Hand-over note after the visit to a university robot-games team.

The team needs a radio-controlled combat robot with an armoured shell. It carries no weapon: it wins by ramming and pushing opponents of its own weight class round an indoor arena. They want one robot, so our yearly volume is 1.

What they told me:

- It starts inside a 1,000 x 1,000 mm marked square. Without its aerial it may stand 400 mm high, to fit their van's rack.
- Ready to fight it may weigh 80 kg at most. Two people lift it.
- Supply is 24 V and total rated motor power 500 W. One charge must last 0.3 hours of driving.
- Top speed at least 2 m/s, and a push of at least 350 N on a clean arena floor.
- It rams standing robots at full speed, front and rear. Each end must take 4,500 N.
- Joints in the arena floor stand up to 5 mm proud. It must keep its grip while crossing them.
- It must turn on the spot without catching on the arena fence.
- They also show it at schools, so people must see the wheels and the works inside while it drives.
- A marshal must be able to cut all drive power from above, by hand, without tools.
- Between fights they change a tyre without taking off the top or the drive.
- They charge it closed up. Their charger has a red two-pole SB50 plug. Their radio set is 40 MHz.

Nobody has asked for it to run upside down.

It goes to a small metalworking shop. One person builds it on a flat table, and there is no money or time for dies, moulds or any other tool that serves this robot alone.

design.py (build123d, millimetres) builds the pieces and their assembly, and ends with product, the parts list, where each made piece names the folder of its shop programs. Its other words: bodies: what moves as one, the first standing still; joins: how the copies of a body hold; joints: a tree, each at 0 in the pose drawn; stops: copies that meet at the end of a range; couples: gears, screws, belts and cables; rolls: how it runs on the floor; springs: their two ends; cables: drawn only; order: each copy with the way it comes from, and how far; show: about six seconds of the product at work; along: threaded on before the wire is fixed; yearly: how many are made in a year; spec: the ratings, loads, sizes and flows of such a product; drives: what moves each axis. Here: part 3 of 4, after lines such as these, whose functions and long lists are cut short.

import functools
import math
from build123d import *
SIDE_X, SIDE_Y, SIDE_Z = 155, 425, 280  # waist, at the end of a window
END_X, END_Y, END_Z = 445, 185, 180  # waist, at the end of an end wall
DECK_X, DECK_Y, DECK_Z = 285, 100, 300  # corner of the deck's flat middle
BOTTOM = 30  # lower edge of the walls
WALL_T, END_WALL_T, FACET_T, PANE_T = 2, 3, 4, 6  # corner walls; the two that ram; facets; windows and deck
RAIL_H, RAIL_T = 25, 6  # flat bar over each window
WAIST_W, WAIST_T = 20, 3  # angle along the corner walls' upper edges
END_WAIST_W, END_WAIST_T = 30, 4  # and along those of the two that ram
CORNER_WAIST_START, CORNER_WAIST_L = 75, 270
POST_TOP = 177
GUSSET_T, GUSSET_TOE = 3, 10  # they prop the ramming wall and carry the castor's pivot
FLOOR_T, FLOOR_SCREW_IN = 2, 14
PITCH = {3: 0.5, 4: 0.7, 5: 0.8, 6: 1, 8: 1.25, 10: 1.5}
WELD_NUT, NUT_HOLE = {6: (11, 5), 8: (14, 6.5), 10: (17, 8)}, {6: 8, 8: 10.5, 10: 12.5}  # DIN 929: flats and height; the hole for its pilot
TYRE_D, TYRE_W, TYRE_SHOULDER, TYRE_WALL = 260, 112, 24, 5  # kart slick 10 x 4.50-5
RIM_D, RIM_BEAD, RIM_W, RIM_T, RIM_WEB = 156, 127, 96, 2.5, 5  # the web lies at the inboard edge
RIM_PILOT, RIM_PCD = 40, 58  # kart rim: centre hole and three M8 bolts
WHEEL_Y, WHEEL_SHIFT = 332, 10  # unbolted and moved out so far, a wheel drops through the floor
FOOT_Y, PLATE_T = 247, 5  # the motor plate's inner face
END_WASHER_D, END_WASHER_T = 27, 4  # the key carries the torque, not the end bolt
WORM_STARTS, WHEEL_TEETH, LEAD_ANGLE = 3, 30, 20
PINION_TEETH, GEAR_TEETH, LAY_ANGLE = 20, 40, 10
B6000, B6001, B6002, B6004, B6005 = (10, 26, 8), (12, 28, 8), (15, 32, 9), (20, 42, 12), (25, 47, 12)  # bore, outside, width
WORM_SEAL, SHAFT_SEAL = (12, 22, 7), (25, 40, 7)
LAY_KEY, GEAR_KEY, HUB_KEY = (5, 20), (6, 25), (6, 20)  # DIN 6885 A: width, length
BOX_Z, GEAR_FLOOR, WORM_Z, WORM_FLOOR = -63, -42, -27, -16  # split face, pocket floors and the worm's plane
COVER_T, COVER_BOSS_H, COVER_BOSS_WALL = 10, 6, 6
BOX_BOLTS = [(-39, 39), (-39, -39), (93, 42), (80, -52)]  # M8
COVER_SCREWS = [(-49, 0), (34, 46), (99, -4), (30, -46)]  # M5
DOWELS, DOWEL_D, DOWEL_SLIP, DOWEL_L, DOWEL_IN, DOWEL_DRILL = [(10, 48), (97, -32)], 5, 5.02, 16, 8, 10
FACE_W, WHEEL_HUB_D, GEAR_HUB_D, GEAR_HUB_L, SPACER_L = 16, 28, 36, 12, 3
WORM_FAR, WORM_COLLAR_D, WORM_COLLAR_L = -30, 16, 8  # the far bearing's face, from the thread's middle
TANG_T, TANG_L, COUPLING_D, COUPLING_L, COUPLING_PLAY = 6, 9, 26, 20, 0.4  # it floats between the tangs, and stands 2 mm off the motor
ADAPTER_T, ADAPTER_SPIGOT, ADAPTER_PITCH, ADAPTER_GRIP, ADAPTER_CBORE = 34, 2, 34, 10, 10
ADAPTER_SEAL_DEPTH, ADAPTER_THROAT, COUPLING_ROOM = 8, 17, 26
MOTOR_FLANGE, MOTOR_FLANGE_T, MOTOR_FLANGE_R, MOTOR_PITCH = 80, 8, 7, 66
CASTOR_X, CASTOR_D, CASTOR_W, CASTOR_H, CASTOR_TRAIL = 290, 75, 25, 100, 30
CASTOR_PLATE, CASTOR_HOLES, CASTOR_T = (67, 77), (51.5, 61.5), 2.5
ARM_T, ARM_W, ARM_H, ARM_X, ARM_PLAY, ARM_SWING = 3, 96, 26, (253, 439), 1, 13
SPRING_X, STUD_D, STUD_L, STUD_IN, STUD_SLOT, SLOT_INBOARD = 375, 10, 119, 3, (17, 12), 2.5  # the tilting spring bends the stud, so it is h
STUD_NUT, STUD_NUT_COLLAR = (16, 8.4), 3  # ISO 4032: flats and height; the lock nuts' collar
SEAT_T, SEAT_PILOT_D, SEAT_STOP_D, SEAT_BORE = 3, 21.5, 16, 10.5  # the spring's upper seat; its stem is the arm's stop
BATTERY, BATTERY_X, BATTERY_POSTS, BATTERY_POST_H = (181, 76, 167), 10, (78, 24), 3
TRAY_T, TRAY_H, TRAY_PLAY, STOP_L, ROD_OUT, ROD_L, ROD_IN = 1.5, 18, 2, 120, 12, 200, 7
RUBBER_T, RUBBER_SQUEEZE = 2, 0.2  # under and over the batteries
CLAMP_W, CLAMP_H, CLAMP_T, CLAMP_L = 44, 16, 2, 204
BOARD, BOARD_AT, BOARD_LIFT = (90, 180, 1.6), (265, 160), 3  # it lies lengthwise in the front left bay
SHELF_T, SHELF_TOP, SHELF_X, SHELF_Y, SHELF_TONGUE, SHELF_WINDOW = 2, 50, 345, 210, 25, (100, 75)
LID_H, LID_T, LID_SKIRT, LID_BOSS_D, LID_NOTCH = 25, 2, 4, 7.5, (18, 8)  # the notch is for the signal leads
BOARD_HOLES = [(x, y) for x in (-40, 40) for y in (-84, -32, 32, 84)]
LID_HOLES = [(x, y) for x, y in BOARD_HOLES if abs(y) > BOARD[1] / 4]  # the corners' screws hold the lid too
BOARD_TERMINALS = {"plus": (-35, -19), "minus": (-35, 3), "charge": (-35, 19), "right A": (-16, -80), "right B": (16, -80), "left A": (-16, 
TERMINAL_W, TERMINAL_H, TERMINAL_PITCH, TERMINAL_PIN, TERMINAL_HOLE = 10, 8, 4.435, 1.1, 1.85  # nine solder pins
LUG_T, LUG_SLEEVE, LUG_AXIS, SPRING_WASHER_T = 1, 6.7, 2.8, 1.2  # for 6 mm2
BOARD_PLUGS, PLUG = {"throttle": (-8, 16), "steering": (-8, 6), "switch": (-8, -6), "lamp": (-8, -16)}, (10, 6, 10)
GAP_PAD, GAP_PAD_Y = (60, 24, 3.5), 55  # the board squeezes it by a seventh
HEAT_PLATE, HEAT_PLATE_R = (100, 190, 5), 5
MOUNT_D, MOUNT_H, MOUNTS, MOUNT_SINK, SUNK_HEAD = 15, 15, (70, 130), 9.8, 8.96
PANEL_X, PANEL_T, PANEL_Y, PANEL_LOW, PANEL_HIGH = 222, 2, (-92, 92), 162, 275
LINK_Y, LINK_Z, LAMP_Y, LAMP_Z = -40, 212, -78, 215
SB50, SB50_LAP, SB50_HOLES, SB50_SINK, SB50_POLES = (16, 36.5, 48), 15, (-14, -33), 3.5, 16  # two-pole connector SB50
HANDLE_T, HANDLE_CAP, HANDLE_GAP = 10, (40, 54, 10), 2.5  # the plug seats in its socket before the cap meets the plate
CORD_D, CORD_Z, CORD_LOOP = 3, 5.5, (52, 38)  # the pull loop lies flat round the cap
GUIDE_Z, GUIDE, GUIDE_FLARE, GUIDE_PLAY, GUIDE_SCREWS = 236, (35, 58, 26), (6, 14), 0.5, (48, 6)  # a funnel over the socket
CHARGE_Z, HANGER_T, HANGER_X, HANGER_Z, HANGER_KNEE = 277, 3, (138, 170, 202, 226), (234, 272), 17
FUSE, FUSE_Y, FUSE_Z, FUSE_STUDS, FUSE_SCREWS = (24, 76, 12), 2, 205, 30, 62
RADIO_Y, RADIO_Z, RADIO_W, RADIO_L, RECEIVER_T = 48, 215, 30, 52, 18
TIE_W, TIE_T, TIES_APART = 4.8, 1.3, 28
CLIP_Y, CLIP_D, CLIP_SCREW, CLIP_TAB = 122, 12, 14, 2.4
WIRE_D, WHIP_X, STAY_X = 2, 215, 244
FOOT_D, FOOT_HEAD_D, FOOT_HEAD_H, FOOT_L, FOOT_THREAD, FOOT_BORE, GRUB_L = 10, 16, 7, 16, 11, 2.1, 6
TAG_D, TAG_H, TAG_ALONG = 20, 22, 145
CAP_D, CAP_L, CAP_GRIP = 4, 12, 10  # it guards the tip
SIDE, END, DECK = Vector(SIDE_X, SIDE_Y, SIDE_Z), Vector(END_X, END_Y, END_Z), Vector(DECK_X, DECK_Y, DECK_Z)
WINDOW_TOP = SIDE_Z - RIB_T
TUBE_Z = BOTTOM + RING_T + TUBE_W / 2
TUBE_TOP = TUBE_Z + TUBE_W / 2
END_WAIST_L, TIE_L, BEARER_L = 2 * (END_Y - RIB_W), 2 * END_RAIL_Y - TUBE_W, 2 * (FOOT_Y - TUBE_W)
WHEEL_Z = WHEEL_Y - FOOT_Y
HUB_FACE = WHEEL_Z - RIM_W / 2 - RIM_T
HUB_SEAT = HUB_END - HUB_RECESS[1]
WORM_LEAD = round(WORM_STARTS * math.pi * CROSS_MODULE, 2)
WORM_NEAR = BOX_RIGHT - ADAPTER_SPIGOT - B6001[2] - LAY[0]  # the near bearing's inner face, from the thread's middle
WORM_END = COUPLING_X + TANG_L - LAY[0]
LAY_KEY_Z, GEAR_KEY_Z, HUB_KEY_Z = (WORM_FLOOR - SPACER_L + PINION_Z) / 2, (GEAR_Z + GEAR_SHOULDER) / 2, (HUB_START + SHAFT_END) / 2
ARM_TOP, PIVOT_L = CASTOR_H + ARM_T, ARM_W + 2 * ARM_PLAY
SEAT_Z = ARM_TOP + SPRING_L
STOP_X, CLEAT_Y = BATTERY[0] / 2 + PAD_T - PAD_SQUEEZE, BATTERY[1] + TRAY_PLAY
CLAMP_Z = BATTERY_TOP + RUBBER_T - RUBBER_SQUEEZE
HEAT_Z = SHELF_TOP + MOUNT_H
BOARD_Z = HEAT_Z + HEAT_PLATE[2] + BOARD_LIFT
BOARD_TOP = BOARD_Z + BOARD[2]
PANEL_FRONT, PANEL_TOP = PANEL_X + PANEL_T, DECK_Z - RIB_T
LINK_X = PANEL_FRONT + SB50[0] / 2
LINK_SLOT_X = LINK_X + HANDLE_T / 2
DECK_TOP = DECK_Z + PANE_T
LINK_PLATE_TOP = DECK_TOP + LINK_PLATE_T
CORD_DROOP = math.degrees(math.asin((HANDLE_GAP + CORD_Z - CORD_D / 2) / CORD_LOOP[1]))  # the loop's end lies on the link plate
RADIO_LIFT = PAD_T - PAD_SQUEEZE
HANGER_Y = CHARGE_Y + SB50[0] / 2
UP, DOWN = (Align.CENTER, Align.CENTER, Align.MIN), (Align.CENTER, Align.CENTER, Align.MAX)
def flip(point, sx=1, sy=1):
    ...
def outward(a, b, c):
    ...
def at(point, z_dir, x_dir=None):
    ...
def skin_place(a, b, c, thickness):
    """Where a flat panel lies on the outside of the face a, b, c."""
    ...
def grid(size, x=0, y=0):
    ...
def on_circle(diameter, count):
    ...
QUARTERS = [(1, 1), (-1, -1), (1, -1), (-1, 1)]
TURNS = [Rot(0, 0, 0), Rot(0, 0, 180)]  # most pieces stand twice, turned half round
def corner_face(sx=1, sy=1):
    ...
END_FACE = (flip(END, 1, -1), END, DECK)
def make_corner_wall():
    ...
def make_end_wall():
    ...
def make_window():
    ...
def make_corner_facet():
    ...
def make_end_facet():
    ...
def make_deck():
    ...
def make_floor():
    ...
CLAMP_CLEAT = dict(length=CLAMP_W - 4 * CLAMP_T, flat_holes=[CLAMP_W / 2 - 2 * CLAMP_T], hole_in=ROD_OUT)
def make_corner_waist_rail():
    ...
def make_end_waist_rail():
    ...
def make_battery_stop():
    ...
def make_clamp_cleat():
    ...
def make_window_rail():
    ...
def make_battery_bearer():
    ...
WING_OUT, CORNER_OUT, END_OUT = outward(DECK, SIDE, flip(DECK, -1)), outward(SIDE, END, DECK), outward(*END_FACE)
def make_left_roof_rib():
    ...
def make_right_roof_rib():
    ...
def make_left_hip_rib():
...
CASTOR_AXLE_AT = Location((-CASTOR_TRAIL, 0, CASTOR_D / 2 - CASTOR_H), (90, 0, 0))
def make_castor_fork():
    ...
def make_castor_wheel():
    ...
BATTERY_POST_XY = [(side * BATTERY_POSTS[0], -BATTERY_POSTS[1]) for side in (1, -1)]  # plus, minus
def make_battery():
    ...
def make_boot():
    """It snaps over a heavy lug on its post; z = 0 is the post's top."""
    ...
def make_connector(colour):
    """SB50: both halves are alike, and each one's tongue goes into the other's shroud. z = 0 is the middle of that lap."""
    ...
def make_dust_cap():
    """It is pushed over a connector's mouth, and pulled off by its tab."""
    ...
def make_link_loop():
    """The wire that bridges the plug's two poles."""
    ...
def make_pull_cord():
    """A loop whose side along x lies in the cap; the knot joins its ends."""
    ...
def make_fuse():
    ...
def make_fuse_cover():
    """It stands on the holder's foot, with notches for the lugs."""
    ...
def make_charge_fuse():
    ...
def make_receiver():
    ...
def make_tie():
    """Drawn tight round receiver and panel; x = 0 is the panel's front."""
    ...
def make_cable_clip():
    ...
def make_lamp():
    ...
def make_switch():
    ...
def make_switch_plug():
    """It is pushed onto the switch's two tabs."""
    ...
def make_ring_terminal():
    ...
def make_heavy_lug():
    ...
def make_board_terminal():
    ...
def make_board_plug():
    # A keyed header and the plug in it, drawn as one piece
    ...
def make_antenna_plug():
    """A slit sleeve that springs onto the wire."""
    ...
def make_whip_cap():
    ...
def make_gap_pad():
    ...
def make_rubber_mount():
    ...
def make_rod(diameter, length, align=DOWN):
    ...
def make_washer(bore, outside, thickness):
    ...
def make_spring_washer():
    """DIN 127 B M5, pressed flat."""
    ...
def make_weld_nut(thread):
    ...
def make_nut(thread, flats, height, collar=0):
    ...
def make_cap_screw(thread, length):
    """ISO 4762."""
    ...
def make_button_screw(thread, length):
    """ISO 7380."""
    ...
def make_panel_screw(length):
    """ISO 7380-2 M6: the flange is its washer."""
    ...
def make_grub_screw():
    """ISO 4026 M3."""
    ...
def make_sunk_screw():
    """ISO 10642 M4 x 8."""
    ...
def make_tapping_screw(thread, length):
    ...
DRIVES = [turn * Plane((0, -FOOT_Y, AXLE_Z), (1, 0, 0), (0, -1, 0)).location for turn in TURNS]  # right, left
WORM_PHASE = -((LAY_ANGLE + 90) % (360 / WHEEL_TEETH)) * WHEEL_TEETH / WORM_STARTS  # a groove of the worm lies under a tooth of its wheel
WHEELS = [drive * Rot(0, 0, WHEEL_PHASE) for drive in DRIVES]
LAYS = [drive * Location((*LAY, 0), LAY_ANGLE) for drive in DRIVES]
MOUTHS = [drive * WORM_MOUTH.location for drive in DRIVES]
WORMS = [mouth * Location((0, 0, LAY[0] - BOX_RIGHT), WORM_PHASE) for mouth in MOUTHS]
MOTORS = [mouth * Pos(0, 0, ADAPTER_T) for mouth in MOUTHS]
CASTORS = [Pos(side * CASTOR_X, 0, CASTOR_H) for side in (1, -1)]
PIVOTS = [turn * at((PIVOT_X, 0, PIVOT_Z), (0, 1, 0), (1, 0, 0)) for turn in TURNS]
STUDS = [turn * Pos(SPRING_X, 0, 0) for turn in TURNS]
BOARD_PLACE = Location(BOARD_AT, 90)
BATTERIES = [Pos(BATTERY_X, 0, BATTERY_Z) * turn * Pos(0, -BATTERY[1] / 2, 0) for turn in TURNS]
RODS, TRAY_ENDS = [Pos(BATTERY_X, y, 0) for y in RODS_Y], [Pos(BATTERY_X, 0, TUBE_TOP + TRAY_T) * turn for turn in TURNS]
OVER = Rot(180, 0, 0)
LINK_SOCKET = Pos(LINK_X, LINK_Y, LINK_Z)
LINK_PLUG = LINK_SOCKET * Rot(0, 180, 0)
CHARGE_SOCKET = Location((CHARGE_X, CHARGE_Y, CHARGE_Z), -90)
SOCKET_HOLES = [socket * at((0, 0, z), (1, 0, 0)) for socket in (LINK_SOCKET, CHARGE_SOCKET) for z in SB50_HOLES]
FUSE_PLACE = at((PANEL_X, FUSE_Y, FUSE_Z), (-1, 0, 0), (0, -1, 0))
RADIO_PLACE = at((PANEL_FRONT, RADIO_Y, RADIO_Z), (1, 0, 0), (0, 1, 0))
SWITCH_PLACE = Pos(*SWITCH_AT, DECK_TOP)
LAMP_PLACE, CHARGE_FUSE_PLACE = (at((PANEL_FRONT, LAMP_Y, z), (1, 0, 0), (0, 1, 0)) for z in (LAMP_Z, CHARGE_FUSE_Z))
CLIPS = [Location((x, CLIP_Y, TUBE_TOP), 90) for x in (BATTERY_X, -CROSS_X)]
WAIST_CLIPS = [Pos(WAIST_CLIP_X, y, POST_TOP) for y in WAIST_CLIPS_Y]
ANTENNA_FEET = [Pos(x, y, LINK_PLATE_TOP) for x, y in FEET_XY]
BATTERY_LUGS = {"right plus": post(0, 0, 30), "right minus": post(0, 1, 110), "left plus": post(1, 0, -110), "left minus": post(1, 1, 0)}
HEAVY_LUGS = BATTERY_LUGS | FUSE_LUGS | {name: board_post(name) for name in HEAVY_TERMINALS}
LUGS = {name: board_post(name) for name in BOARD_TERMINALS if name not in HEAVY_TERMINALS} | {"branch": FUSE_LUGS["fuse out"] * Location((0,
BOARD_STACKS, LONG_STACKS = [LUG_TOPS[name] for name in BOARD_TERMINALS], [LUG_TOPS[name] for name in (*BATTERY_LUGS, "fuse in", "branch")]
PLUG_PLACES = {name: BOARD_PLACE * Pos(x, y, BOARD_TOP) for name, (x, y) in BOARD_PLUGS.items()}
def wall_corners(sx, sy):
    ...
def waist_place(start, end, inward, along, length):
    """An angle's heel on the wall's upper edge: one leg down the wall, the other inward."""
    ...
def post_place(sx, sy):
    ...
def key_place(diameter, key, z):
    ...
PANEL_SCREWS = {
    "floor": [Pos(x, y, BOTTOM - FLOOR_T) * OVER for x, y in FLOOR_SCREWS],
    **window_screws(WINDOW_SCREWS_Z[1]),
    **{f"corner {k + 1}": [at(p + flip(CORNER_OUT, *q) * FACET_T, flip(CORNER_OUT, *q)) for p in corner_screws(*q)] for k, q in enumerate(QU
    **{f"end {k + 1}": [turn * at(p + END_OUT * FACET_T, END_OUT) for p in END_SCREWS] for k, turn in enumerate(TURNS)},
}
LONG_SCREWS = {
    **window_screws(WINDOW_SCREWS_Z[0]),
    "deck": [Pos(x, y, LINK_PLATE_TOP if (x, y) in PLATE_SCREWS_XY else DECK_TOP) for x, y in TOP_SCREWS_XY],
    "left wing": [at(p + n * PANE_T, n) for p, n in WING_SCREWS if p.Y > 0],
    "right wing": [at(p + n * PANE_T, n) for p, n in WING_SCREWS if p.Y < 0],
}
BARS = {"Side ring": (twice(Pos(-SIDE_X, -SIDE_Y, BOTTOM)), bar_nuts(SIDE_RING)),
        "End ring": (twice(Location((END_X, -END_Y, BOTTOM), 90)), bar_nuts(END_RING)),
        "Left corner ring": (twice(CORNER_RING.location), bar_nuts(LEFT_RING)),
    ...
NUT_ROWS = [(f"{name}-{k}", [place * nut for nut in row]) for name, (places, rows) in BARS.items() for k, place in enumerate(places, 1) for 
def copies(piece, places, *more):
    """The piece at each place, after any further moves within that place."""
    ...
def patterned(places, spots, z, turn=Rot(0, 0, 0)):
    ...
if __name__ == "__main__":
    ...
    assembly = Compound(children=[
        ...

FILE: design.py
        *copies(make_end_gusset(), [turn * Plane.XZ.offset(y).location for turn in TURNS for y in (PIVOT_L / 2, -PIVOT_L / 2 - GUSSET_T)]),  # End gusset
        *copies(make_weld_nut(8), patterned(DRIVES, BOX_BOLTS, PLATE_T) + patterned(TURNS, grid(CASTOR_HOLES, CASTOR_X), ARM_TOP)),  # Weld nut
        *copies(make_weld_nut(STUD_D), STUDS, Location((0, 0, TUBE_TOP), 90)),  # Large weld nut
        Location((BATTERY_X, 0, TUBE_Z), 90) * make_battery_bearer(),  # Battery bearer-1
        Pos(0, 0, TUBE_TOP) * make_battery_tray(),  # Battery tray-1
        *copies(make_battery_stop(), TRAY_ENDS, Location((STOP_X, STOP_L / 2, 0), -90)),  # Battery stop
        Pos(0, 0, SHELF_TOP - SHELF_T) * make_shelf(),  # Controller shelf-1
        *copies(make_corner_wall(), [skin_place(*wall_corners(*q), WALL_T) for q in QUARTERS]),  # Corner wall
        *copies(make_end_wall(), TURNS, at((END_X, 0, BOTTOM), (1, 0, 0), (0, 1, 0))),  # End wall
        *copies(make_corner_post(), [post_place(*q) for q in QUARTERS]),  # Corner post
        *copies(make_window_rail(), TURNS, at((0, RAIL_T / 2 - SIDE_Y, WINDOW_TOP - RAIL_H / 2), (0, -1, 0), (1, 0, 0))),  # Window rail
        *copies(make_corner_waist_rail(), [waist_place(flip(SIDE, *q), flip(END, *q), -outward(*wall_corners(*q)), CORNER_WAIST_START, CORNER_WAIST_L) for q in QUARTERS]),  # Corner waist rail
        *copies(make_end_waist_rail(), TURNS, Pos(0, 0, POST_TOP - END_Z), waist_place(*END_FACE[:2], Vector(-1, 0, 0), END_Y - END_WAIST_L / 2, END_WAIST_L)),  # End waist rail
        *copies(make_left_roof_rib(), BARS["Left roof rib"][0]),  # Left roof rib
        *copies(make_right_roof_rib(), BARS["Right roof rib"][0]),  # Right roof rib
        *copies(make_left_hip_rib(), BARS["Left hip rib"][0]),  # Left hip rib
        *copies(make_right_hip_rib(), BARS["Right hip rib"][0]),  # Right hip rib
        *copies(make_top_rib(), BARS["Top rib"][0]),  # Top rib
        *copies(make_weld_nut(6), [place for _, row in NUT_ROWS for place in row] + copies(Pos(0, 0, TUBE_TOP), RODS)),  # Small weld nut
        Plane.XZ.offset(-HANGER_Y - HANGER_T).location * make_socket_hanger(),  # Socket hanger-1
        Location() * make_link_panel(),  # Link panel-1

        *copies(make_window(), TURNS, at((0, -SIDE_Y, BOTTOM), (0, -1, 0), (1, 0, 0))),  # Window
        *copies(make_corner_facet(), [skin_place(*corner_face(*q), FACET_T) for q in QUARTERS]),  # Corner facet
        *copies(make_end_facet(), TURNS, skin_place(*END_FACE, FACET_T)),  # End facet
        Location() * make_deck(),  # Deck-1
        Pos(0, 0, BOTTOM - FLOOR_T) * make_floor(),  # Floor-1
        *copies(make_panel_screw(12), sum(PANEL_SCREWS.values(), [])),  # Panel screw
        *copies(make_panel_screw(16), sum(LONG_SCREWS.values(), [])),  # Long panel screw

        *copies(make_housing(), DRIVES),  # Gearbox housing
        *copies(make_cover(), DRIVES, Pos(0, 0, BOX_Z)),  # Gearbox cover
        *copies(make_rod(DOWEL_D, DOWEL_L, UP), patterned(DRIVES, DOWELS, BOX_Z + DOWEL_IN - DOWEL_L)),  # Dowel
        *copies(make_cap_screw(5, 20), patterned(DRIVES, COVER_SCREWS, BOX_Z - COVER_T, OVER)),  # Cover screw
        *copies(make_cap_screw(8, 90), patterned(DRIVES, BOX_BOLTS, BOX_Z - COVER_T, OVER)),  # Gearbox bolt
        *copies(make_wheel_shaft(), WHEELS),  # Wheel shaft
        *copies(make_output_gear(), WHEELS),  # Output gear
        *copies(make_key(GEAR_KEY), WHEELS, key_place(B6004[0], GEAR_KEY, GEAR_KEY_Z)),  # Gear key
        *copies(make_gear_spacer(), WHEELS, Pos(0, 0, BOX_Z)),  # Gear spacer
        *copies(make_inner_ring(B6005), WHEELS, Pos(0, 0, WORM_FLOOR)),  # Wheel bearing inner
        *copies(make_outer_ring(B6005), WHEELS, Pos(0, 0, WORM_FLOOR)),  # Wheel bearing outer
        *copies(make_inner_ring(B6004), WHEELS, Pos(0, 0, BOX_Z - B6004[2])),  # Cover bearing inner
        *copies(make_outer_ring(B6004), WHEELS, Pos(0, 0, BOX_Z - B6004[2])),  # Cover bearing outer
        *copies(make_seal(SHAFT_SEAL), DRIVES, Pos(0, 0, SEAL_Z), OVER),  # Wheel shaft seal
        *copies(make_lay_shaft(), LAYS),  # Lay shaft
        *copies(make_worm_wheel(), LAYS, Pos(0, 0, WORM_Z)),  # Worm wheel
        *copies(make_key(LAY_KEY), LAYS, key_place(B6002[0], LAY_KEY, LAY_KEY_Z)),  # Lay key
        *copies(make_lay_spacer(), LAYS, Pos(0, 0, WORM_FLOOR - SPACER_L)),  # Lay spacer
        *copies(make_inner_ring(B6002), [lay * Pos(0, 0, z) for z in (WORM_FLOOR, BOX_Z - B6002[2]) for lay in LAYS]),  # Lay bearing inner
        *copies(make_outer_ring(B6002), [lay * Pos(0, 0, z) for z in (WORM_FLOOR, BOX_Z - B6002[2]) for lay in LAYS]),  # Lay bearing outer
        *copies(make_worm(), WORMS),  # Worm
        *copies(make_inner_ring(B6000), WORMS, Pos(0, 0, WORM_FAR - B6000[2])),  # Far bearing inner
        *copies(make_outer_ring(B6000), WORMS, Pos(0, 0, WORM_FAR - B6000[2])),  # Far bearing outer
        *copies(make_inner_ring(B6001), WORMS, Pos(0, 0, WORM_NEAR)),  # Near bearing inner
        *copies(make_outer_ring(B6001), WORMS, Pos(0, 0, WORM_NEAR)),  # Near bearing outer
        *copies(make_adapter(), MOUTHS),  # Motor adapter
        *copies(make_seal(WORM_SEAL), MOUTHS, Pos(0, 0, ADAPTER_SEAL_DEPTH - ADAPTER_SPIGOT), OVER),  # Worm seal
        *copies(make_cap_screw(5, 20), patterned(MOUTHS, ADAPTER_SCREWS, ADAPTER_GRIP)),  # Adapter screw
        *copies(make_coupling(), WORMS, Pos(0, 0, WORM_END - TANG_L)),  # Coupling
        *copies(make_motor_stator(), MOTORS),  # Motor stator
        *copies(make_motor_armature(), MOTORS, Rot(0, 0, WORM_PHASE)),  # Motor armature
        *copies(make_cap_screw(5, 16), patterned(MOTORS, MOTOR_SCREWS, MOTOR_FLANGE_T)),  # Motor screw

        *copies(make_key(HUB_KEY), WHEELS, key_place(B6004[0], HUB_KEY, HUB_KEY_Z)),  # Hub key
        *copies(make_hub(), WHEELS),  # Hub
        *copies(make_rim(), WHEELS, Pos(0, 0, WHEEL_Z)),  # Rim
        *copies(make_tyre(), WHEELS, Pos(0, 0, WHEEL_Z)),  # Tyre
        *copies(make_cap_screw(8, 16), patterned(WHEELS, on_circle(RIM_PCD, 3), HUB_FACE + RIM_WEB)),  # Rim bolt
        *copies(make_end_washer(), WHEELS, Pos(0, 0, HUB_SEAT)),  # End washer
        *copies(make_button_screw(8, 20), WHEELS, Pos(0, 0, HUB_SEAT + END_WASHER_T)),  # End bolt

        *copies(make_castor_plate(), CASTORS),  # Castor plate
        *copies(make_castor_fork(), CASTORS),  # Castor fork
        *copies(make_castor_wheel(), CASTORS),  # Castor wheel
        *copies(make_cap_screw(8, 16), patterned(CASTORS, grid(CASTOR_HOLES), -CASTOR_T, OVER)),  # Castor bolt

        *copies(make_castor_arm(), TURNS, Pos(0, 0, ARM_TOP), OVER),  # Castor arm
        *copies(make_pivot_tube(), PIVOTS),  # Pivot tube
        *copies(make_cap_screw(8, 120), PIVOTS, Pos(0, 0, PIVOT_L / 2 + GUSSET_T)),  # Pivot bolt
        *copies(make_nut(8, 13, 6.8, 2.4), PIVOTS, OVER, Pos(0, 0, PIVOT_L / 2 + GUSSET_T)),  # Pivot nut
        *copies(make_rod(STUD_D, STUD_L), STUDS, Pos(0, 0, TUBE_TOP - STUD_IN + STUD_L)),  # Spring stud
        *copies(make_nut(STUD_D, *STUD_NUT), STUDS, Pos(0, 0, TUBE_TOP + WELD_NUT[STUD_D][1])),  # Stud nut
        *copies(make_nut(STUD_D, *STUD_NUT, STUD_NUT_COLLAR), STUDS, Pos(0, 0, CASTOR_H), OVER),  # Droop nut
        *copies(make_castor_spring(), STUDS, Pos(0, 0, ARM_TOP)),  # Castor spring
        *copies(make_spring_seat(), STUDS, Pos(0, 0, SEAT_Z)),  # Spring seat
        *copies(make_nut(STUD_D, *STUD_NUT, STUD_NUT_COLLAR), STUDS, Pos(0, 0, SEAT_Z + SEAT_T)),  # Preload nut

        TRAY_ENDS[0] * make_tray_pad(),  # Tray pad-1
        *copies(make_stop_pad(), TRAY_ENDS, at((STOP_X, 0, WAIST_W / 2 + 1), (-1, 0, 0), (0, 1, 0))),  # Stop pad
        *copies(make_battery(), BATTERIES),  # Battery
        Pos(BATTERY_X, 0, CLAMP_Z - RUBBER_T) * make_clamp_pad(),  # Clamp pad-1
        Location((BATTERY_X, 0, CLAMP_Z), 90) * make_battery_clamp(),  # Battery clamp-1
        *copies(make_clamp_cleat(), [Pos(BATTERY_X, 0, CLAMP_Z) * turn for turn in TURNS], Pos(-CLAMP_CLEAT["length"] / 2, -CLEAT_Y, 0), OVER),  # Clamp cleat
        *copies(make_rod(6, ROD_L), RODS, Pos(0, 0, TUBE_TOP - ROD_IN + ROD_L)),  # Clamp rod
        *copies(make_nut(6, 10, 5.2), RODS, Pos(0, 0, TUBE_TOP + WELD_NUT[6][1])),  # Jam nut
        *copies(make_nut(6, 10, 5.2, 1.8), RODS, Pos(0, 0, CLAMP_Z + CLAMP_T)),  # Clamp nut

        *copies(make_rubber_mount(), patterned([BOARD_PLACE], grid(MOUNTS), SHELF_TOP)),  # Rubber mount
        *copies(make_nut(4, 7, 3.2, 1.8), patterned([BOARD_PLACE], grid(MOUNTS), SHELF_TOP - SHELF_T, OVER) + patterned([FUSE_PLACE], [(0, FUSE_SCREWS / 2), (0, -FUSE_SCREWS / 2)], -PANEL_T, OVER) + patterned(WAIST_CLIPS, [(CLIP_SCREW, 0)], -END_WAIST_T, OVER)),  # Lock nut M4
        BOARD_PLACE * Pos(0, 0, HEAT_Z) * make_heat_plate(),  # Heat plate-1
        *copies(make_sunk_screw(), patterned([BOARD_PLACE], grid(MOUNTS), HEAT_Z + HEAT_PLATE[2] - MOUNT_SINK / 2 + SUNK_HEAD / 2)),  # Mount screw
        *copies(make_gap_pad(), patterned([BOARD_PLACE], [(0, GAP_PAD_Y), (0, -GAP_PAD_Y)], BOARD_Z - BOARD_LIFT)),  # Gap pad
        *copies(make_washer(3.2, 6, BOARD_LIFT), patterned([BOARD_PLACE], BOARD_HOLES, BOARD_Z - BOARD_LIFT)),  # Board spacer
        BOARD_PLACE * Pos(0, 0, BOARD_Z) * make_board(),  # Controller board-1
        *copies(make_button_screw(3, 10), patterned([BOARD_PLACE], [spot for spot in BOARD_HOLES if spot not in LID_HOLES], BOARD_TOP)),  # Board screw
        *copies(make_board_terminal(), patterned([BOARD_PLACE], BOARD_TERMINALS.values(), BOARD_TOP)),  # Board terminal
        *copies(make_board_plug(), PLUG_PLACES.values()),  # Board plug
        BOARD_PLACE * Pos(0, 0, BOARD_TOP) * make_controller_lid(),  # Controller lid-1
        *copies(make_cap_screw(3, 35), patterned([BOARD_PLACE], LID_HOLES, BOARD_TOP + LID_H)),  # Lid screw
        *copies(make_heavy_lug(), HEAVY_LUGS.values()),  # Heavy lug
        *copies(make_ring_terminal(), LUGS.values()),  # Ring terminal
        *copies(make_spring_washer(), LONG_STACKS + BOARD_STACKS),  # Terminal washer
        *copies(make_button_screw(5, 8), BOARD_STACKS, Pos(0, 0, SPRING_WASHER_T)),  # Terminal screw
        *copies(make_button_screw(5, 10), LONG_STACKS, Pos(0, 0, SPRING_WASHER_T)),  # Long terminal screw
        *copies(make_boot(), BATTERY_LUGS.values()),  # Terminal boot
        *copies(make_cable_clip(), CLIPS + WAIST_CLIPS),  # Cable clip
        *copies(make_tapping_screw(4.2, 13), CLIPS, Pos(CLIP_SCREW, 0, CLIP_TAB)),  # Clip screw
        *copies(make_button_screw(4, 16), WAIST_CLIPS, Pos(CLIP_SCREW, 0, CLIP_TAB)),  # Clip bolt

        LINK_SOCKET * make_connector("grey"),  # Link socket-1
        CHARGE_SOCKET * make_connector("red"),  # Charging socket-1
        CHARGE_SOCKET * make_dust_cap(),  # Dust cap-1
        *copies(make_cap_screw(3, 20), SOCKET_HOLES, Pos(0, 0, SB50[0] / 2 - SB50_SINK)),  # Socket screw
        *copies(make_nut(3, 5.5, 2.4, 1.6), [hole * Pos(0, 0, -SB50[0] / 2 - sheet) for hole, sheet in zip(SOCKET_HOLES, [PANEL_T] * 2 + [HANGER_T] * 2)], OVER),  # Socket nut
        LINK_PLUG * make_connector("grey"),  # Link plug-1
        Pos(LINK_X, LINK_Y, LINK_Z + SB50[2] - SB50_LAP / 2) * make_link_loop(),  # Link loop-1
        Pos(LINK_X + SB50[0] / 2, LINK_Y, LINK_PLATE_TOP + HANDLE_GAP) * make_link_handle(),  # Link handle-1
        *copies(make_tapping_screw(2.9, 19), [at((LINK_X - SB50[0] / 2 + SB50_SINK, LINK_Y, LINK_Z - z), (-1, 0, 0)) for z in SB50_HOLES]),  # Handle screw
        Location((LINK_SLOT_X, LINK_Y, LINK_PLATE_TOP + HANDLE_GAP + CORD_Z), (CORD_DROOP, 0, 0)) * make_pull_cord(),  # Pull cord-1
        Pos(PANEL_FRONT, LINK_Y, GUIDE_Z) * make_link_guide(),  # Link guide-1
        *copies(make_tapping_screw(2.9, 13), [at((PANEL_X, LINK_Y + y, GUIDE_Z + z), (-1, 0, 0)) for y, z in GUIDE_HOLES]),  # Guide screw
        FUSE_PLACE * make_fuse(),  # Fuse holder-1
        FUSE_PLACE * make_fuse_cover(),  # Fuse cover-1
        *copies(make_button_screw(4, 12), patterned([FUSE_PLACE], [(0, FUSE_SCREWS / 2), (0, -FUSE_SCREWS / 2)], 4)),  # Fuse screw
        LAMP_PLACE * make_lamp(),  # Power lamp-1
        LAMP_PLACE * Pos(0, 0, -PANEL_T) * OVER * make_nut(12, 15, 2.5),  # Lamp nut-1
        CHARGE_FUSE_PLACE * make_charge_fuse(),  # Charging fuse-1
        CHARGE_FUSE_PLACE * Pos(0, 0, -PANEL_T) * OVER * make_nut(12, 15, 2.5),  # Fuse nut-1
        RADIO_PLACE * make_radio_pad(),  # Radio pad-1
        RADIO_PLACE * Pos(0, 0, RADIO_LIFT) * make_receiver(),  # Receiver-1
        *copies(make_tie(), [Pos(PANEL_FRONT, RADIO_Y, RADIO_Z + side * TIES_APART / 2) for side in (1, -1)]),  # Cable tie

        Pos(0, 0, DECK_TOP) * make_link_plate(),  # Link plate-1
        SWITCH_PLACE * make_switch(),  # Receiver switch-1
        SWITCH_PLACE * Pos(0, 0, -PANE_T) * OVER * make_nut(12, 14, 3),  # Switch nut-1
        SWITCH_PLACE * Pos(0, 0, -18) * make_switch_plug(),  # Switch plug-1
        *copies(make_antenna_foot(), ANTENNA_FEET),  # Antenna foot
        *copies(make_nut(FOOT_D, 16, 5), ANTENNA_FEET, Pos(0, 0, DECK_Z - LINK_PLATE_TOP), OVER),  # Foot nut
        *copies(make_grub_screw(), ANTENNA_FEET, at((0, WIRE_D / 2 + GRUB_L, FOOT_HEAD_H / 2), (0, 1, 0))),  # Foot screw
        Pos(WHIP_FOOT) * make_whip(),  # Whip-1
        WHIP_TIP * Pos(0, 0, -CAP_GRIP) * make_whip_cap(),  # Whip cap-1
        Pos(STAY_FOOT) * make_stay(),  # Whip stay-1
        at(SLEEVE_FOOT, WHIP_WAY) * make_sleeve(),  # Whip sleeve-1
        at(FORK + WHIP_WAY * (TAG_ALONG - TAG_H / 2), WHIP_WAY) * make_tag(),  # Whip tag-1
        Pos(STAY_FOOT) * Pos(0, 0, 7) * make_antenna_plug(),  # Antenna plug-1
    ])


# ================================================================ the product
def named(name, *numbers):
    return [f"{name}-{k}" for k in numbers]


def every(name, count):
    return named(name, *range(1, count + 1))


def share(name, count, k):
    """The k-th lot of count copies."""
    return named(name, *range(count * (k - 1) + 1, count * k + 1))


def of_side(k, *names):
    return [f"{name}-{k}" for name in names]


def thread(male, d, start, end, pitch=None):
    point = lambda p: list(p) if isinstance(p, tuple) else [0, 0, p]
    return {"male": male, "d": d, "pitch": pitch or PITCH[d], "from": point(start), "to": point(end)}


def made(material, finish, *names):
    return {name: {"folder": name.lower().replace(" ", "_"), "material": material, "finish": finish} for name in names}


def bought(what, material, finish, grams, *threads):
    return {"bought": what, "material": material, "finish": finish, "grams": grams, **({"threads": list(threads)} if threads else {})}


BEARINGS = {"Wheel bearing": 6005, "Cover bearing": 6004, "Lay bearing": 6002, "Near bearing": 6001, "Far bearing": 6000}
MOTOR = "brushed DC motor 24 V 250 W, 3600 rpm, 0.66 N m, 80 mm square flange, suppressed inside with 10 nF from each brush to the can"
KART_WHEEL = "kart wheel 10 x 4.50-5: slick tyre on an offset aluminium rim, 3 bolts on 58 mm"
CASTOR = "plate castor with two ball races, 100 high, polyurethane wheel 75 x 25, for 75 kg"
CONNECTOR = "two-pole connector SB50 with 16 mm2 contacts, 120 A"
LAMP, SWITCH = "red LED lamp 24 V 0.4 W in a 12 mm bezel", "panel push switch 12 mm in a rubber boot, latching, 2 A"

PIECES = {
    **made("mild steel S235", "dark grey paint", "Side ring", "End ring", "Left corner ring", "Right corner ring", "Cross member", "Drive rail", "End rail",
           "Motor plate", "Head rail", "Drive brace", "Castor tie", "Castor arm", "End gusset", "Battery bearer", "Battery tray", "Battery stop", "Controller shelf",
           "Corner post", "Window rail", "Corner waist rail", "End waist rail", "Left roof rib", "Right roof rib", "Left hip rib", "Right hip rib", "Top rib",
           "Link panel", "Socket hanger", "Battery clamp", "Clamp cleat"),
    **made("mild steel S235", "bright steel", "Pivot tube"),
    **made("stainless steel 304", "stainless steel", "Corner wall", "End wall"),
    **made("PC", "clear", "Window", "Corner facet", "End facet", "Deck"),
    **made("aluminium 5052-H32", "aluminium", "Floor", "Link plate"),
    **made("aluminium 6061-T6", "aluminium", "Gearbox housing", "Gearbox cover", "Motor adapter", "Heat plate"),
    **made("alloy steel 42CrMo4", "bright steel", "Wheel shaft", "Output gear", "Lay shaft"),
    **made("steel C45", "bright steel", "Gear spacer", "Lay spacer"),
    **made("steel C45", "blackened steel", "Hub", "End washer", "Spring seat"),
    **made("acetal (POM)", "grey plastic", "Antenna foot"),
    **made("foam", "black foam", "Stop pad", "Radio pad"),
    **made("rubber", "black rubber", "Tray pad", "Clamp pad"),
    **made("FR4", "green", "Controller board"),
    **made("PETG", "#3d9be9 plastic", "Link handle"),
    **made("PETG", "grey plastic", "Whip tag"),
    **made("PETG", "black plastic", "Link guide", "Controller lid"),
    **made("spring steel", "blackened steel", "Whip", "Whip stay", "Castor spring"),
    **made("brass C260", "tin", "Whip sleeve"),
    "Motor stator": bought(MOTOR, "steel", "black paint", 1750),
    "Motor armature": bought(MOTOR, "steel", "copper", 1050),
    "Worm": bought("worm shaft of a wheelchair gearbox's spare set, module 2, 3 starts, right-handed, case-hardened to 58 HRC, flanks and journals ground",
                   "case-hardening steel 16MnCr5", "bright steel", 122),
    "Worm wheel": bought("throated wheel of the same spare set, module 2, 30 teeth, CuSn12, bore 15 H7 with keyway DIN 6885", "phosphor bronze", "bronze", 480),
    "Coupling": bought("wheelchair motor coupling 26 x 20, rubber between two steel cups, for 6 mm tangs", "rubber", "black rubber", 25),
    **{f"{name} {ring}": {"bought": f"BEARING {number}"} for name, number in BEARINGS.items() for ring in ("inner", "outer")},
    "Wheel shaft seal": bought("rotary shaft seal 25 x 40 x 7, type A, nbr", "rubber", "black rubber", 11.5),
    "Worm seal": bought("rotary shaft seal 12 x 22 x 7, type A, nbr", "rubber", "black rubber", 4.1),
    "Lay key": bought("parallel key DIN6885 A 5 x 5 x 20, steel C45", "steel C45", "bright steel", 3.7),
    "Gear key": bought("parallel key DIN6885 A 6 x 6 x 25, steel C45", "steel C45", "bright steel", 6.7),
    "Hub key": bought("parallel key DIN6885 A 6 x 6 x 20, steel C45", "steel C45", "bright steel", 5.3),
    "Rim": bought(KART_WHEEL, "aluminium", "aluminium", 510),
    "Tyre": bought(KART_WHEEL, "rubber", "black rubber", 1100),
    "Castor plate": bought(CASTOR, "zinc steel", "zinc steel", 153),
    "Castor fork": bought(CASTOR, "zinc steel", "zinc steel", 194),
    "Castor wheel": bought(CASTOR, "rubber", "grey", 87),
    "Battery": bought("sealed lead-acid battery 12 V 17 Ah, 181 x 76 x 167, M5 terminals", "ABS", "black plastic", 5500,
                      *[thread(False, 5, (x, y, BATTERY[2] + BATTERY_POST_H), (x, y, BATTERY[2] + BATTERY_POST_H - 10)) for x, y in BATTERY_POST_XY]),
    **{name: bought(f"{CONNECTOR}, grey", "PC", "grey plastic", 45) for name in ("Link socket", "Link plug")},
    "Charging socket": bought("charging socket, two-pole SB50, 50 A, red", "PC", "red plastic", 40),  # red has another key than grey, so the link cannot short it
    "Dust cap": bought("dust cap for an SB50 housing", "rubber", "black rubber", 4),
    "Link loop": bought("jumper of fine-stranded silicone wire 16 mm2, with two SB50 contacts", "copper in silicone", "red plastic", 20),
    "Pull cord": bought("braided nylon cord 3 mm, 200 long, knotted", "pa66", "#3d9be9 plastic", 1.2),
    "Fuse holder": bought("fuse holder with MIDI fuse 80 A 32 V, M5 terminals", "PA6", "black plastic", 45,
                          *[thread(False, 5, (0, y, FUSE[2] + 1), (0, y, FUSE[2] - 9)) for y in (FUSE_STUDS / 2, -FUSE_STUDS / 2)]),
    "Fuse cover": bought("clip-on cover for a MIDI fuse holder", "PP", "black plastic", 4),
    "Charging fuse": bought("panel fuse holder 6.3 x 32 with 6.3 mm tabs, and a fuse of 15 A 32 V", "PA6", "black plastic", 12, thread(True, 12, 0, -12, 1)),
    "Power lamp": bought(LAMP, "brass", "red plastic", 12.6, thread(True, 12, 0, -22, 1)),
    **{name: bought("panel nut M12 x 1", "brass", "nickel", 1.7, thread(False, 12, 0, 2.5, 1)) for name in ("Lamp nut", "Fuse nut")},
    "Receiver switch": bought(SWITCH, "brass", "black rubber", 8, thread(True, 12, 0, -12, 0.75)),
    "Switch nut": bought("panel nut M12 x 0.75", "brass", "nickel", 1.1, thread(False, 12, 0, 3, 0.75)),
    "Receiver": bought("radio receiver 40 MHz FM, 4 channels, 4.8 to 6 V, with fail-safe", "ABS", "black plastic", 30),
    "Switch plug": bought("two-pole push-on plug with spring clips for 2.8 mm tabs", "PA6", "white plastic", 1),
    "Cable tie": bought("nylon tie strap, 4.8 wide and 160 long", "pa66", "natural white nylon", 1),
    "Cable clip": bought("nylon P-clip 12 mm, 10 wide, M4, black", "pa6", "black plastic", 1),
    "Ring terminal": bought("insulated ring lug for an M5 screw and 6 mm2 wire, 48 A, crimped", "copper, tinned", "yellow plastic", 1.6),
    "Heavy lug": bought("tube ring lug for an M5 screw and 16 mm2 wire, 85 A, crimped and sleeved", "copper, tinned", "tin", 5.5),
    "Terminal boot": bought("snap-on terminal boot for a 16 mm2 lug", "rubber", "black rubber", 3),
    "Board terminal": bought("solder terminal for circuit boards, M5 bush, 85 A", "brass", "tin", 4.5, thread(False, 5, TERMINAL_H, 1)),
    "Board plug": bought("keyed header with plug, 3 poles, 2.54 mm, 3 A", "PA6", "white plastic", 0.8),
    "Antenna plug": {**bought("bullet socket 2 mm, a slit spring clip", "brass", "tin", 0.35), "flexible": True},
    "Gap pad": bought("self-adhesive thermal gap pad 60 x 24 x 3.5, 3 W/mK, insulating", "silicone", "grey rubber", 13),
    "Rubber mount": bought("rubber buffer mount 15 x 15 M4, stud 10 mm and tapped hole", "rubber", "black rubber", 7.6, thread(True, 4, 0, -10), thread(False, 4, MOUNT_H, MOUNT_H - 4)),
    "Board spacer": bought("round spacer M3 x 3, bore 3.2, outside 6, nylon", "pa6", "natural white nylon", 0.07),
    **{name: bought(f"flanged button head screw ISO 7380-2 M6 x {length}, 10.9, with nylon locking patch", "zinc steel", "zinc steel", grams, thread(True, 6, 0, -length))
       for name, length, grams in (("Panel screw", 12, 4.4), ("Long panel screw", 16, 5.1))},
    **{name: bought(f"hexagon weld nut DIN 929 M{size}", "mild steel S235", "dark grey paint", grams, thread(False, size, -0.5, WELD_NUT[size][1]))
       for name, size, grams in (("Large weld nut", STUD_D, 9.6), ("Weld nut", 8, 5.3), ("Small weld nut", 6, 2.8))},
    "Terminal washer": bought("spring lock washer M5, DIN 127 B, 5.1 x 9.2 x 1.2", "zinc steel", "zinc steel", 0.36),
    "Whip cap": bought("soft end cap for 2 mm wire, 12 long", "rubber", "black rubber", 0.15),
    **{name: {"bought": size} for name, size in {
        "Dowel": "ISO2338 5x16", "Cover screw": "ISO4762 M5x20", "Adapter screw": "ISO4762 M5x20", "Motor screw": "ISO4762 M5x16", "Gearbox bolt": "ISO4762 M8x90",
        "Rim bolt": "ISO4762 M8x16", "End bolt": "ISO7380 M8x20", "Castor bolt": "ISO4762 M8x16", "Clamp rod": "ROD M6x200",
        "Pivot bolt": "ISO4762 M8x120", "Pivot nut": "ISO7040 M8", "Spring stud": "ROD M10x119 8.8", "Stud nut": "ISO4032 M10", "Droop nut": "ISO7040 M10",
        "Preload nut": "ISO7040 M10", "Lid screw": "ISO4762 M3x35", "Long terminal screw": "ISO7380 M5x10", "Guide screw": "TAPPING 2.9x13",
        "Jam nut": "ISO4032 M6", "Clamp nut": "ISO7040 M6", "Lock nut M4": "ISO10511 M4", "Mount screw": "ISO10642 M4x8", "Board screw": "ISO7380 M3x10",
        "Terminal screw": "ISO7380 M5x8", "Clip screw": "TAPPING 4.2x13", "Clip bolt": "ISO7380 M4x16", "Socket screw": "ISO4762 M3x20", "Socket nut": "ISO10511 M3",
        "Handle screw": "TAPPING 2.9x19", "Fuse screw": "ISO7380 M4x12", "Foot nut": "ISO4035 M10", "Foot screw": "ISO4026 M3x6"}.items()},
}
PIECES["Antenna foot"]["threads"] = [thread(True, FOOT_D, -FOOT_L, FOOT_THREAD - FOOT_L),
                                     thread(False, 3, *[(0, side * FOOT_HEAD_D / 2, FOOT_HEAD_H / 2) for side in (1, -1)])]
# Screws in metal that have no lock nut, spring washer or patch are set with thread locker. It crazes polycarbonate, so the deck's nuts get a dab of silicone.
# Cover and motor adapter sit on liquid gasket, and each gearbox is packed with grease. Neither is drawn

# The motor gives 0.66 N m at 3600 rpm, and 2.1 N m at the controller's 40 A limit. The bridge brakes; there is no holding brake.
RATIO, EFFICIENCY = WHEEL_TEETH / WORM_STARTS * GEAR_TEETH / PINION_TEETH, 0.75
RATED_TORQUE, PEAK_TORQUE = (round(torque * RATIO * EFFICIENCY, 1) for torque in (0.66, 2.1))
SIDES = {1: "right", 2: "left"}
ENDS = {1: "front", 2: "rear"}
BODIES = {"frame": ["Side ring-1"], "link": ["Link plug-1", "Link loop-1", "Link handle-1", "Pull cord-1", *every("Handle screw", 2)]}
# The spring contacts inside the SB50 hold the link in with about 50 N; they are not drawn
JOINTS = [{"name": "link", "type": "slide", "on": "frame", "moves": "link", "at": [LINK_X, LINK_Y, LINK_Z], "axis": [0, 0, 1], "range": [0, 120], "comes_out": True}]
STOPS = [{"joint": "link", "at": 0, "between": ["Link plug-1", "Link socket-1"]}]
COUPLES, DRIVE_LIST, JOINS, SPRINGS = [], [], [], []
for k, side in SIDES.items():
    wheel, lay, motor = f"{side} wheel", f"{side} lay shaft", f"{side} motor"
    BODIES[wheel] = of_side(k, "Wheel shaft", "Output gear", "Gear key", "Gear spacer", "Wheel bearing inner", "Cover bearing inner",
                            "Hub key", "Hub", "Rim", "Tyre", "End washer", "End bolt") + share("Rim bolt", 3, k)
    BODIES[lay] = of_side(k, "Lay shaft", "Worm wheel", "Lay key", "Lay spacer") + named("Lay bearing inner", k, k + 2)
    BODIES[motor] = of_side(k, "Worm", "Far bearing inner", "Near bearing inner", "Coupling", "Motor armature")
    JOINTS += [{"name": name, "type": "hinge", "on": "frame", "moves": name, "at": list(places[k - 1].position), "axis": axis}
               for name, places, axis in ((wheel, WHEELS, [0, 1, 0]), (lay, LAYS, [0, 1, 0]), (motor, WORMS, [1, 0, 0]))]
    COUPLES += [{"follows": lay, "drive": wheel, "ratio": -GEAR_TEETH / PINION_TEETH, "between": of_side(k, "Lay shaft", "Output gear")},
                {"follows": motor, "drive": lay, "ratio": WHEEL_TEETH / WORM_STARTS, "between": of_side(k, "Worm", "Worm wheel")}]
    DRIVE_LIST.append({"joint": wheel, "by": of_side(k, "Motor stator", "Motor armature"), "rated": RATED_TORQUE, "peak": PEAK_TORQUE, "speed": 3600 * 6 / RATIO, "brake": False})
    JOINS += [[*of_side(k, *pair), "press"] for pair in (
        ("Wheel bearing inner", "Wheel shaft"), ("Cover bearing inner", "Wheel shaft"), ("Lay bearing inner", "Lay shaft"), ("Near bearing inner", "Worm"),
        ("Wheel shaft seal", "Gearbox housing"), ("Worm seal", "Motor adapter"))]
    JOINS += [[f"Lay bearing inner-{k + 2}", f"Lay shaft-{k}", "press"]]
    JOINS += [[*of_side(k, "Far bearing inner", "Worm"), "glue"]]  # retaining compound: the worm is screwed in past its wheel, into this bearing
    JOINS += [[dowel, f"Gearbox housing-{k}", "press"] for dowel in share("Dowel", 2, k)]
for k, end in ENDS.items():
    arm, swivel, roller = f"{end} arm", f"{end} swivel", f"{end} castor"
    BODIES |= {arm: of_side(k, "Castor arm", "Castor plate") + share("Weld nut", 4, k + 2) + share("Castor bolt", 4, k), swivel: [f"Castor fork-{k}"], roller: [f"Castor wheel-{k}"]}
    STOPS += [{"joint": arm, "at": angle, "between": of_side(k, "Castor arm", stop)} for angle, stop in ((0, "Droop nut"), (ARM_SWING, "Spring seat"))]
    SPRINGS.append({"copy": f"Castor spring-{k}", "from": [arm, list((STUDS[k - 1] * Pos(0, 0, ARM_TOP)).position)], "to": ["frame", list((STUDS[k - 1] * Pos(0, 0, SEAT_Z)).position)]})
    JOINTS += [{"name": arm, "type": "hinge", "on": "frame", "moves": arm, "at": list(PIVOTS[k - 1].position), "axis": [0, 3 - 2 * k, 0], "range": [0, ARM_SWING]},
               {"name": swivel, "type": "hinge", "on": arm, "moves": swivel, "at": list(CASTORS[k - 1].position), "axis": [0, 0, 1]},
               {"name": roller, "type": "hinge", "on": swivel, "moves": roller, "at": list((CASTORS[k - 1] * CASTOR_AXLE_AT).position), "axis": [0, 1, 0]}]


def nut_rows(bar):
    """The copies in each of a bar's rows of weld nuts, and the first one's seat."""
    first = 1
    for owner, row in NUT_ROWS:
        if owner == bar:
            yield named("Small weld nut", *range(first, first + len(row))), Plane(row[0])
        first += len(row)


ROD_NUTS = named("Small weld nut", *[sum(len(row) for _, row in NUT_ROWS) + k for k in (1, 2)])
# MIG welds; the stainless walls take 309L wire. Seams and cut edges are dressed before the frame is painted.
WELDS = [("Link panel-1", other) for other in ("Top rib-1", *every("End rail", 2))] + [("Socket hanger-1", "Right roof rib-1")]
WELDS += [("Controller shelf-1", other) for other in ("Cross member-1", "End rail-1", "Left corner ring-1")]
WELDS += [("Battery bearer-1", other) for other in ("Battery tray-1", *every("Drive rail", 2), *ROD_NUTS)]
WELDS += [(nut, bar) for name in BARS for bar in every(name, 2) for nuts, _ in nut_rows(bar) for nut in nuts]
for q, (sx, sy) in enumerate(QUARTERS, 1):
    side, end, hand, k = 1 + (sy > 0), 1 + (sx < 0), "Left" if sx == sy else "Right", 2 - q % 2
    ring, roof, hip, wall, end_wall = f"{hand} corner ring-{k}", f"{hand} roof rib-{k}", f"{hand} hip rib-{k}", f"Corner wall-{q}", f"End wall-{end}"
    WELDS += [(ring, f"Side ring-{side}"), (ring, f"End ring-{end}"), (f"Cross member-{end}", f"Side ring-{side}"), (f"Drive rail-{side}", f"Cross member-{end}"),
              (wall, ring), (wall, end_wall), (f"Corner post-{q}", wall), (f"Corner post-{q}", end_wall), (f"Corner post-{q}", f"End waist rail-{end}"),
              (f"Corner waist rail-{q}", wall), (f"Window rail-{side}", wall),
              (roof, f"Window rail-{side}"), (roof, wall), (roof, hip), (hip, wall), (hip, end_wall), (hip, f"Top rib-{end}")]
for k in (1, 2):
    WELDS += [tuple(of_side(k, *pair)) for pair in (("Motor plate", "Drive rail"), ("Motor plate", "Head rail"), ("End wall", "End ring"), ("End waist rail", "End wall"))]
    WELDS += [(rail, other) for rail in share("End rail", 2, k) for other in of_side(k, "Cross member", "End ring", "Castor tie")]
    WELDS += [(gusset, other) for gusset in share("End gusset", 2, k) for other in of_side(k, "Castor tie", "End ring", "End wall", "End waist rail")]
    WELDS += [(brace, other) for brace, member in zip(share("Drive brace", 2, k), (3 - k, k)) for other in (f"Head rail-{k}", f"Cross member-{member}")]
    WELDS += [(nut, f"Motor plate-{k}") for nut in share("Weld nut", 4, k)] + [("Battery tray-1", other) for other in of_side(k, "Cross member", "Battery stop")]
    WELDS += [(nut, f"Castor arm-{k}") for nut in share("Weld nut", 4, k + 2)] + [(f"Large weld nut-{k}", f"Castor tie-{k}"), (f"Clamp cleat-{k}", "Battery clamp-1")]
JOINS += [[a, b, "weld"] for a, b in WELDS]
JOINS += [["Tray pad-1", "Battery tray-1", "glue"], ["Clamp pad-1", "Battery clamp-1", "glue"],
          ["Link loop-1", "Link plug-1", "crimp"],  # the wire is crimped into two contacts, which latch in the housing
          ["Pull cord-1", "Link handle-1", "linked"], ["Dust cap-1", "Charging socket-1", "press"], ["Fuse cover-1", "Fuse holder-1", "snap"],
          ["Switch plug-1", "Receiver switch-1", "press"], ["Whip tag-1", "Whip-1", "glue"], ["Whip cap-1", "Whip-1", "press"], ["Antenna plug-1", "Whip stay-1", "clamp"],
          ["Whip sleeve-1", "Whip-1", "solder"], ["Whip sleeve-1", "Whip stay-1", "solder"]]
JOINS += [["Radio pad-1", part, "glue"] for part in ("Link panel-1", "Receiver-1")]  # foam, adhesive on both faces
JOINS += [[*of_side(k, "Stop pad", "Battery stop"), "glue"] for k in ENDS] + [[*of_side(k, "Terminal boot", "Heavy lug"), "snap"] for k in range(1, 5)]
JOINS += [[pad, "Heat plate-1", "glue"] for pad in every("Gap pad", 2)]
SOLDERED = every("Board terminal", len(BOARD_TERMINALS)) + every("Board plug", len(BOARD_PLUGS))
JOINS += [[part, "Controller board-1", "solder"] for part in SOLDERED]
JOINS += [[tie, "Receiver-1", "tie"] for tie in every("Cable tie", 2)]


def put(names, way=(0, 0, 1), travel=60, **more):
    return {"put": [names] if isinstance(names, str) else names, "from": list(way), "travel": travel, **more}


def along(names, *moves):
    return {"put": [names] if isinstance(names, str) else names, "path": [list(move) for move in moves]}


def group(name, first, *steps):
    return {"group": name, "steps": [{"put": [first]}, *steps]}


def screws_of(panel):
    return [f"{name}-{k}" for name, lots in (("Panel screw", PANEL_SCREWS), ("Long panel screw", LONG_SCREWS))
            for k, owner in enumerate((owner for owner, places in lots.items() for _ in places), 1) if owner == panel]


def roof_half(k):
    """The five ribs of one end are clamped mitre to mitre on the bench and welded; the half roof then stands on its four feet."""
    s = 3 - 2 * k
    return [group(f"roof {k}", f"Top rib-{k}", *[step for hand, sy in (("Left", s), ("Right", -s)) for step in (
        put(f"{hand} hip rib-{k}", flip(CORNER_OUT, s, sy)), put(f"{hand} roof rib-{k}"))]), put(f"@roof {k}", travel=140)]


def nut_way(bar, nut):
    """A ring's weld nuts are brought in through the open floor, and a rib's through the open deck."""
    if "rib" in bar:
        return nut.z_dir * 3, (math.copysign(220, -nut.origin.X), 0, 0), (0, 0, 200)
    return (nut.z_dir * 30, (0, 0, -60)) if "Side" in bar else (nut.z_dir * 3, nut.y_dir * 22, (0, 0, -60))


def castor_steps(k):
    """The preload nut sets the spring, and the droop nut the height at which the castor hangs."""
    s, one = 3 - 2 * k, lambda name: f"{name}-{k}"
    return [put(one("Spring stud"), travel=140), put(one("Stud nut"), travel=130), put(one("Droop nut"), travel=100),
            group(f"arm {k}", one("Castor arm"), put(share("Weld nut", 4, k + 2), travel=20), put(one("Pivot tube"), (0, 1, 0), 110)),
            along(f"@arm {k}", (0, 0, 69.5), (-s * 26, 0, 0), (0, 0, 45), (s * 226, 0, 0)),
            along(one("Pivot bolt"), (0, s * 122, 0), (-s * 40, 0, 0), (0, 0, 70), (0, -s * 122, 0), (0, 0, 160)),
            along(one("Pivot nut"), (0, -s * 30, 0), (-s * 40, 0, 0), (0, 0, 230)),
            put(one("Castor spring"), travel=70), put(one("Spring seat"), travel=60), put(one("Preload nut"), travel=30),
            put(of_side(k, "Castor plate", "Castor fork", "Castor wheel"), BELOW, 120), put(share("Castor bolt", 4, k), BELOW, 120)]


def rings(bearing, k):
    return of_side(k, f"{bearing} inner", f"{bearing} outer")

def drive_steps(k):
    """Each shaft gets its bearings under the press, and then slides into the housing. The worm is screwed in past its throated wheel."""
    s = 1 if k == 1 else -1
    inboard, outboard, motor_way, key_way = (0, s, 0), (0, -s, 0), (s, 0, 0), lambda places: Plane(places[k - 1]).x_dir
    one = lambda name: f"{name}-{k}"
    return [
        group(f"lay shaft {k}", one("Lay shaft"), put(one("Lay key"), key_way(LAYS), 20), put(one("Worm wheel"), outboard), put(one("Lay spacer"), outboard, 30),
              put(rings("Lay bearing", k), outboard, 30), put(rings("Lay bearing", k + 2), inboard, 30)),
        group(f"wheel shaft {k}", one("Wheel shaft"), put(one("Gear key"), key_way(WHEELS), 20), put(one("Output gear"), inboard), put(one("Gear spacer"), inboard, 30),
              put(rings("Cover bearing", k), inboard, 30), put(rings("Wheel bearing", k), outboard, 120)),
        group(f"worm {k}", one("Worm"), put(rings("Near bearing", k), motor_way)),
        group(f"adapter {k}", one("Motor adapter"), put(one("Worm seal"), (-s, 0, 0), 20)),
        group(f"gearbox {k}", one("Gearbox housing"),
              put(one("Wheel shaft seal"), inboard, 80), put(share("Dowel", 2, k), inboard, 20),
              put(rings("Far bearing", k), motor_way, 100), put(f"@lay shaft {k}", inboard, 80),
              put(f"@worm {k}", motor_way, 100, lead=WORM_LEAD, at=list(WORMS[k - 1].position)),
              put(f"@adapter {k}", motor_way, 40), put(share("Adapter screw", 4, k), motor_way, 50), put(f"@wheel shaft {k}", inboard, 120),
              put(one("Gearbox cover"), inboard, 40), put(share("Cover screw", 4, k), inboard, 30),
              put(one("Coupling"), motor_way, 40), put(of_side(k, "Motor stator", "Motor armature"), motor_way, 40), put(share("Motor screw", 4, k), motor_way, 170),
              put(one("Hub key"), key_way(WHEELS), 20)),
        along(f"@gearbox {k}", (0, s * 40, 0), (-s * 110, 0, 0), (0, 0, 280)), along(share("Gearbox bolt", 4, k), (0, s * 100, 0), (0, 0, 250)),
        put(one("Hub"), outboard, 190), put(one("End washer"), outboard, 170), put(one("End bolt"), outboard, 170)]


def wheel_steps(k):
    """A wheel goes in through the floor and is bolted through the open window; a tyre is changed the same way."""
    outboard = Vector(0, 2 * k - 3, 0)
    return [along(of_side(k, "Rim", "Tyre"), outboard * WHEEL_SHIFT, (0, 0, -TYRE_D)), put(share("Rim bolt", 3, k), outboard, 170)]


BACK, FRONT, BELOW = (-1, 0, 0), (1, 0, 0), (0, 0, -1)
OUT_FRONT = (150, 0, 0), (0, 0, 160)  # through the opening of the front facet
OFF_FUSE, OFF_BOARD = ((-30, 0, 0), (0, 0, 160)), ((0, 0, 100), (-200, 0, 80), (0, 0, 120))
ORDER = [
    {"put": ["Side ring-1"]},
    *[put(ring) for ring in ("Right corner ring-1", "Left corner ring-2", *every("End ring", 2), "Left corner ring-1", "Right corner ring-2", "Side ring-2")],
    put(every("Cross member", 2)), put(every("Drive rail", 2) + every("End rail", 4)), put(every("Castor tie", 2) + ["Battery bearer-1", "Controller shelf-1"]),
    put(every("Large weld nut", 2) + ROD_NUTS, travel=20),
    *[group(f"motor plate {k}", f"Motor plate-{k}", put(share("Weld nut", 4, k), (0, 2 * k - 3, 0), 20)) for k in SIDES], put("@motor plate 1"), put("@motor plate 2"),
    put(every("Head rail", 2)), put(every("Drive brace", 4), travel=160),
    group("tray", "Battery tray-1", put(every("Battery stop", 2))), put("@tray"),
    *[put(f"Corner wall-{q}", outward(*wall_corners(*signs)), 40) for q, signs in enumerate(QUARTERS, 1)], put("End wall-1", FRONT, 40), put("End wall-2", BACK, 40),
    put(every("Corner post", 4), travel=240), put(every("End gusset", 4), travel=160), put(every("Corner waist rail", 4) + every("End waist rail", 2), travel=130),
    put(every("Window rail", 2)), *roof_half(1), *roof_half(2),
    # Each panel is clamped on the welded frame and its holes are spotted through; the frame is drilled there, and only then gets its nuts and its paint.
    *[along(nuts, *nut_way(bar, first)) for name in BARS for bar in every(name, 2) for nuts, first in nut_rows(bar)],
    along("Link panel-1", (-60, 0, 0), (0, 0, 260)), along("Socket hanger-1", (-40, 0, 0), (0, 0, 80)),
    *castor_steps(1), *castor_steps(2),
    group("board", "Controller board-1", put(SOLDERED, travel=20)),
    group("controller", "Heat plate-1", put(every("Rubber mount", 4), BELOW, 30), put(every("Mount screw", 4), travel=20),
          put(every("Gap pad", 2) + every("Board spacer", 8), travel=20), put("@board", travel=20), put(every("Board screw", 4), travel=30)),
    along("@controller", (0, 0, 30), (-200, 0, 0), (0, 0, 250)), put(every("Lock nut M4", 4), BELOW, 60),
    *drive_steps(1), *drive_steps(2),
    put("Floor-1", BELOW), put(screws_of("floor"), BELOW, 40), *wheel_steps(1), *wheel_steps(2),
    put(every("Cable clip", 4), travel=260), put(every("Clip screw", 2) + every("Clip bolt", 2), travel=260),
    along(named("Lock nut M4", 7, 8), (0, 0, -15), (-35, 0, 0), (0, 0, 200)),
    along("Link socket-1", *OUT_FRONT), along(every("Socket screw", 2), *OUT_FRONT), put(every("Socket nut", 2), BACK, 20),
    put("Link guide-1", FRONT, 20), put(every("Guide screw", 2), BACK, 30),
    put("Charging socket-1", travel=80), put(named("Socket screw", 3, 4), (0, -1, 0), 30), put(named("Socket nut", 3, 4), (0, 1, 0), 20),
    put("Fuse holder-1", BACK, 30), put(every("Fuse screw", 2), BACK, 30), put(named("Lock nut M4", 5, 6), FRONT, 15),
    along(["Power lamp-1", "Charging fuse-1"], *OUT_FRONT), put(["Lamp nut-1", "Fuse nut-1"], BACK, 45),
    put("Radio pad-1", FRONT, 20), put("Receiver-1", FRONT, 20), {"put": every("Cable tie", 2), "in_place": "tied"},
    *[along(names, *OFF_BOARD) for names in (named("Heavy lug", 7, 8) + every("Ring terminal", 5), named("Terminal washer", *range(7, 14)),
                                             every("Terminal screw", 7), "Controller lid-1", every("Lid screw", 4))],
    along(named("Heavy lug", 5, 6), *OFF_FUSE), along("Ring terminal-6", *OFF_FUSE), along(named("Terminal washer", 5, 6), *OFF_FUSE),
    along(named("Long terminal screw", 5, 6), *OFF_FUSE), along("Fuse cover-1", *OFF_FUSE),
    put("Tray pad-1", travel=260), along("Stop pad-1", (-10, 0, 0), (0, 0, 260)), along("Stop pad-2", (10, 0, 0), (0, 0, 260)),
    put(every("Clamp rod", 2), travel=260), put(every("Jam nut", 2), travel=260), put("Battery-1", travel=260), put("Battery-2", travel=260),
    group("clamp", "Battery clamp-1", put(every("Clamp cleat", 2), BELOW, 20), put("Clamp pad-1", BELOW, 30)),
    put("@clamp", travel=110), put(every("Clamp nut", 2), travel=80),
    *[put(every(name, 4), travel=100) for name in ("Heavy lug", "Terminal washer", "Long terminal screw", "Terminal boot")],
    *[step for k in SIDES for step in (put(f"Window-{k}", (0, 2 * k - 3, 0), 30), put(screws_of(f"window {k}"), (0, 2 * k - 3, 0), 30))],
    *[step for q, signs in enumerate(QUARTERS, 1) for step in (put(f"Corner facet-{q}", flip(CORNER_OUT, *signs)), put(screws_of(f"corner {q}"), flip(CORNER_OUT, *signs), 30))],
    *[step for k in ENDS for step in (put(f"End facet-{k}", flip(END_OUT, 3 - 2 * k)), put(screws_of(f"end {k}"), flip(END_OUT, 3 - 2 * k), 30))],
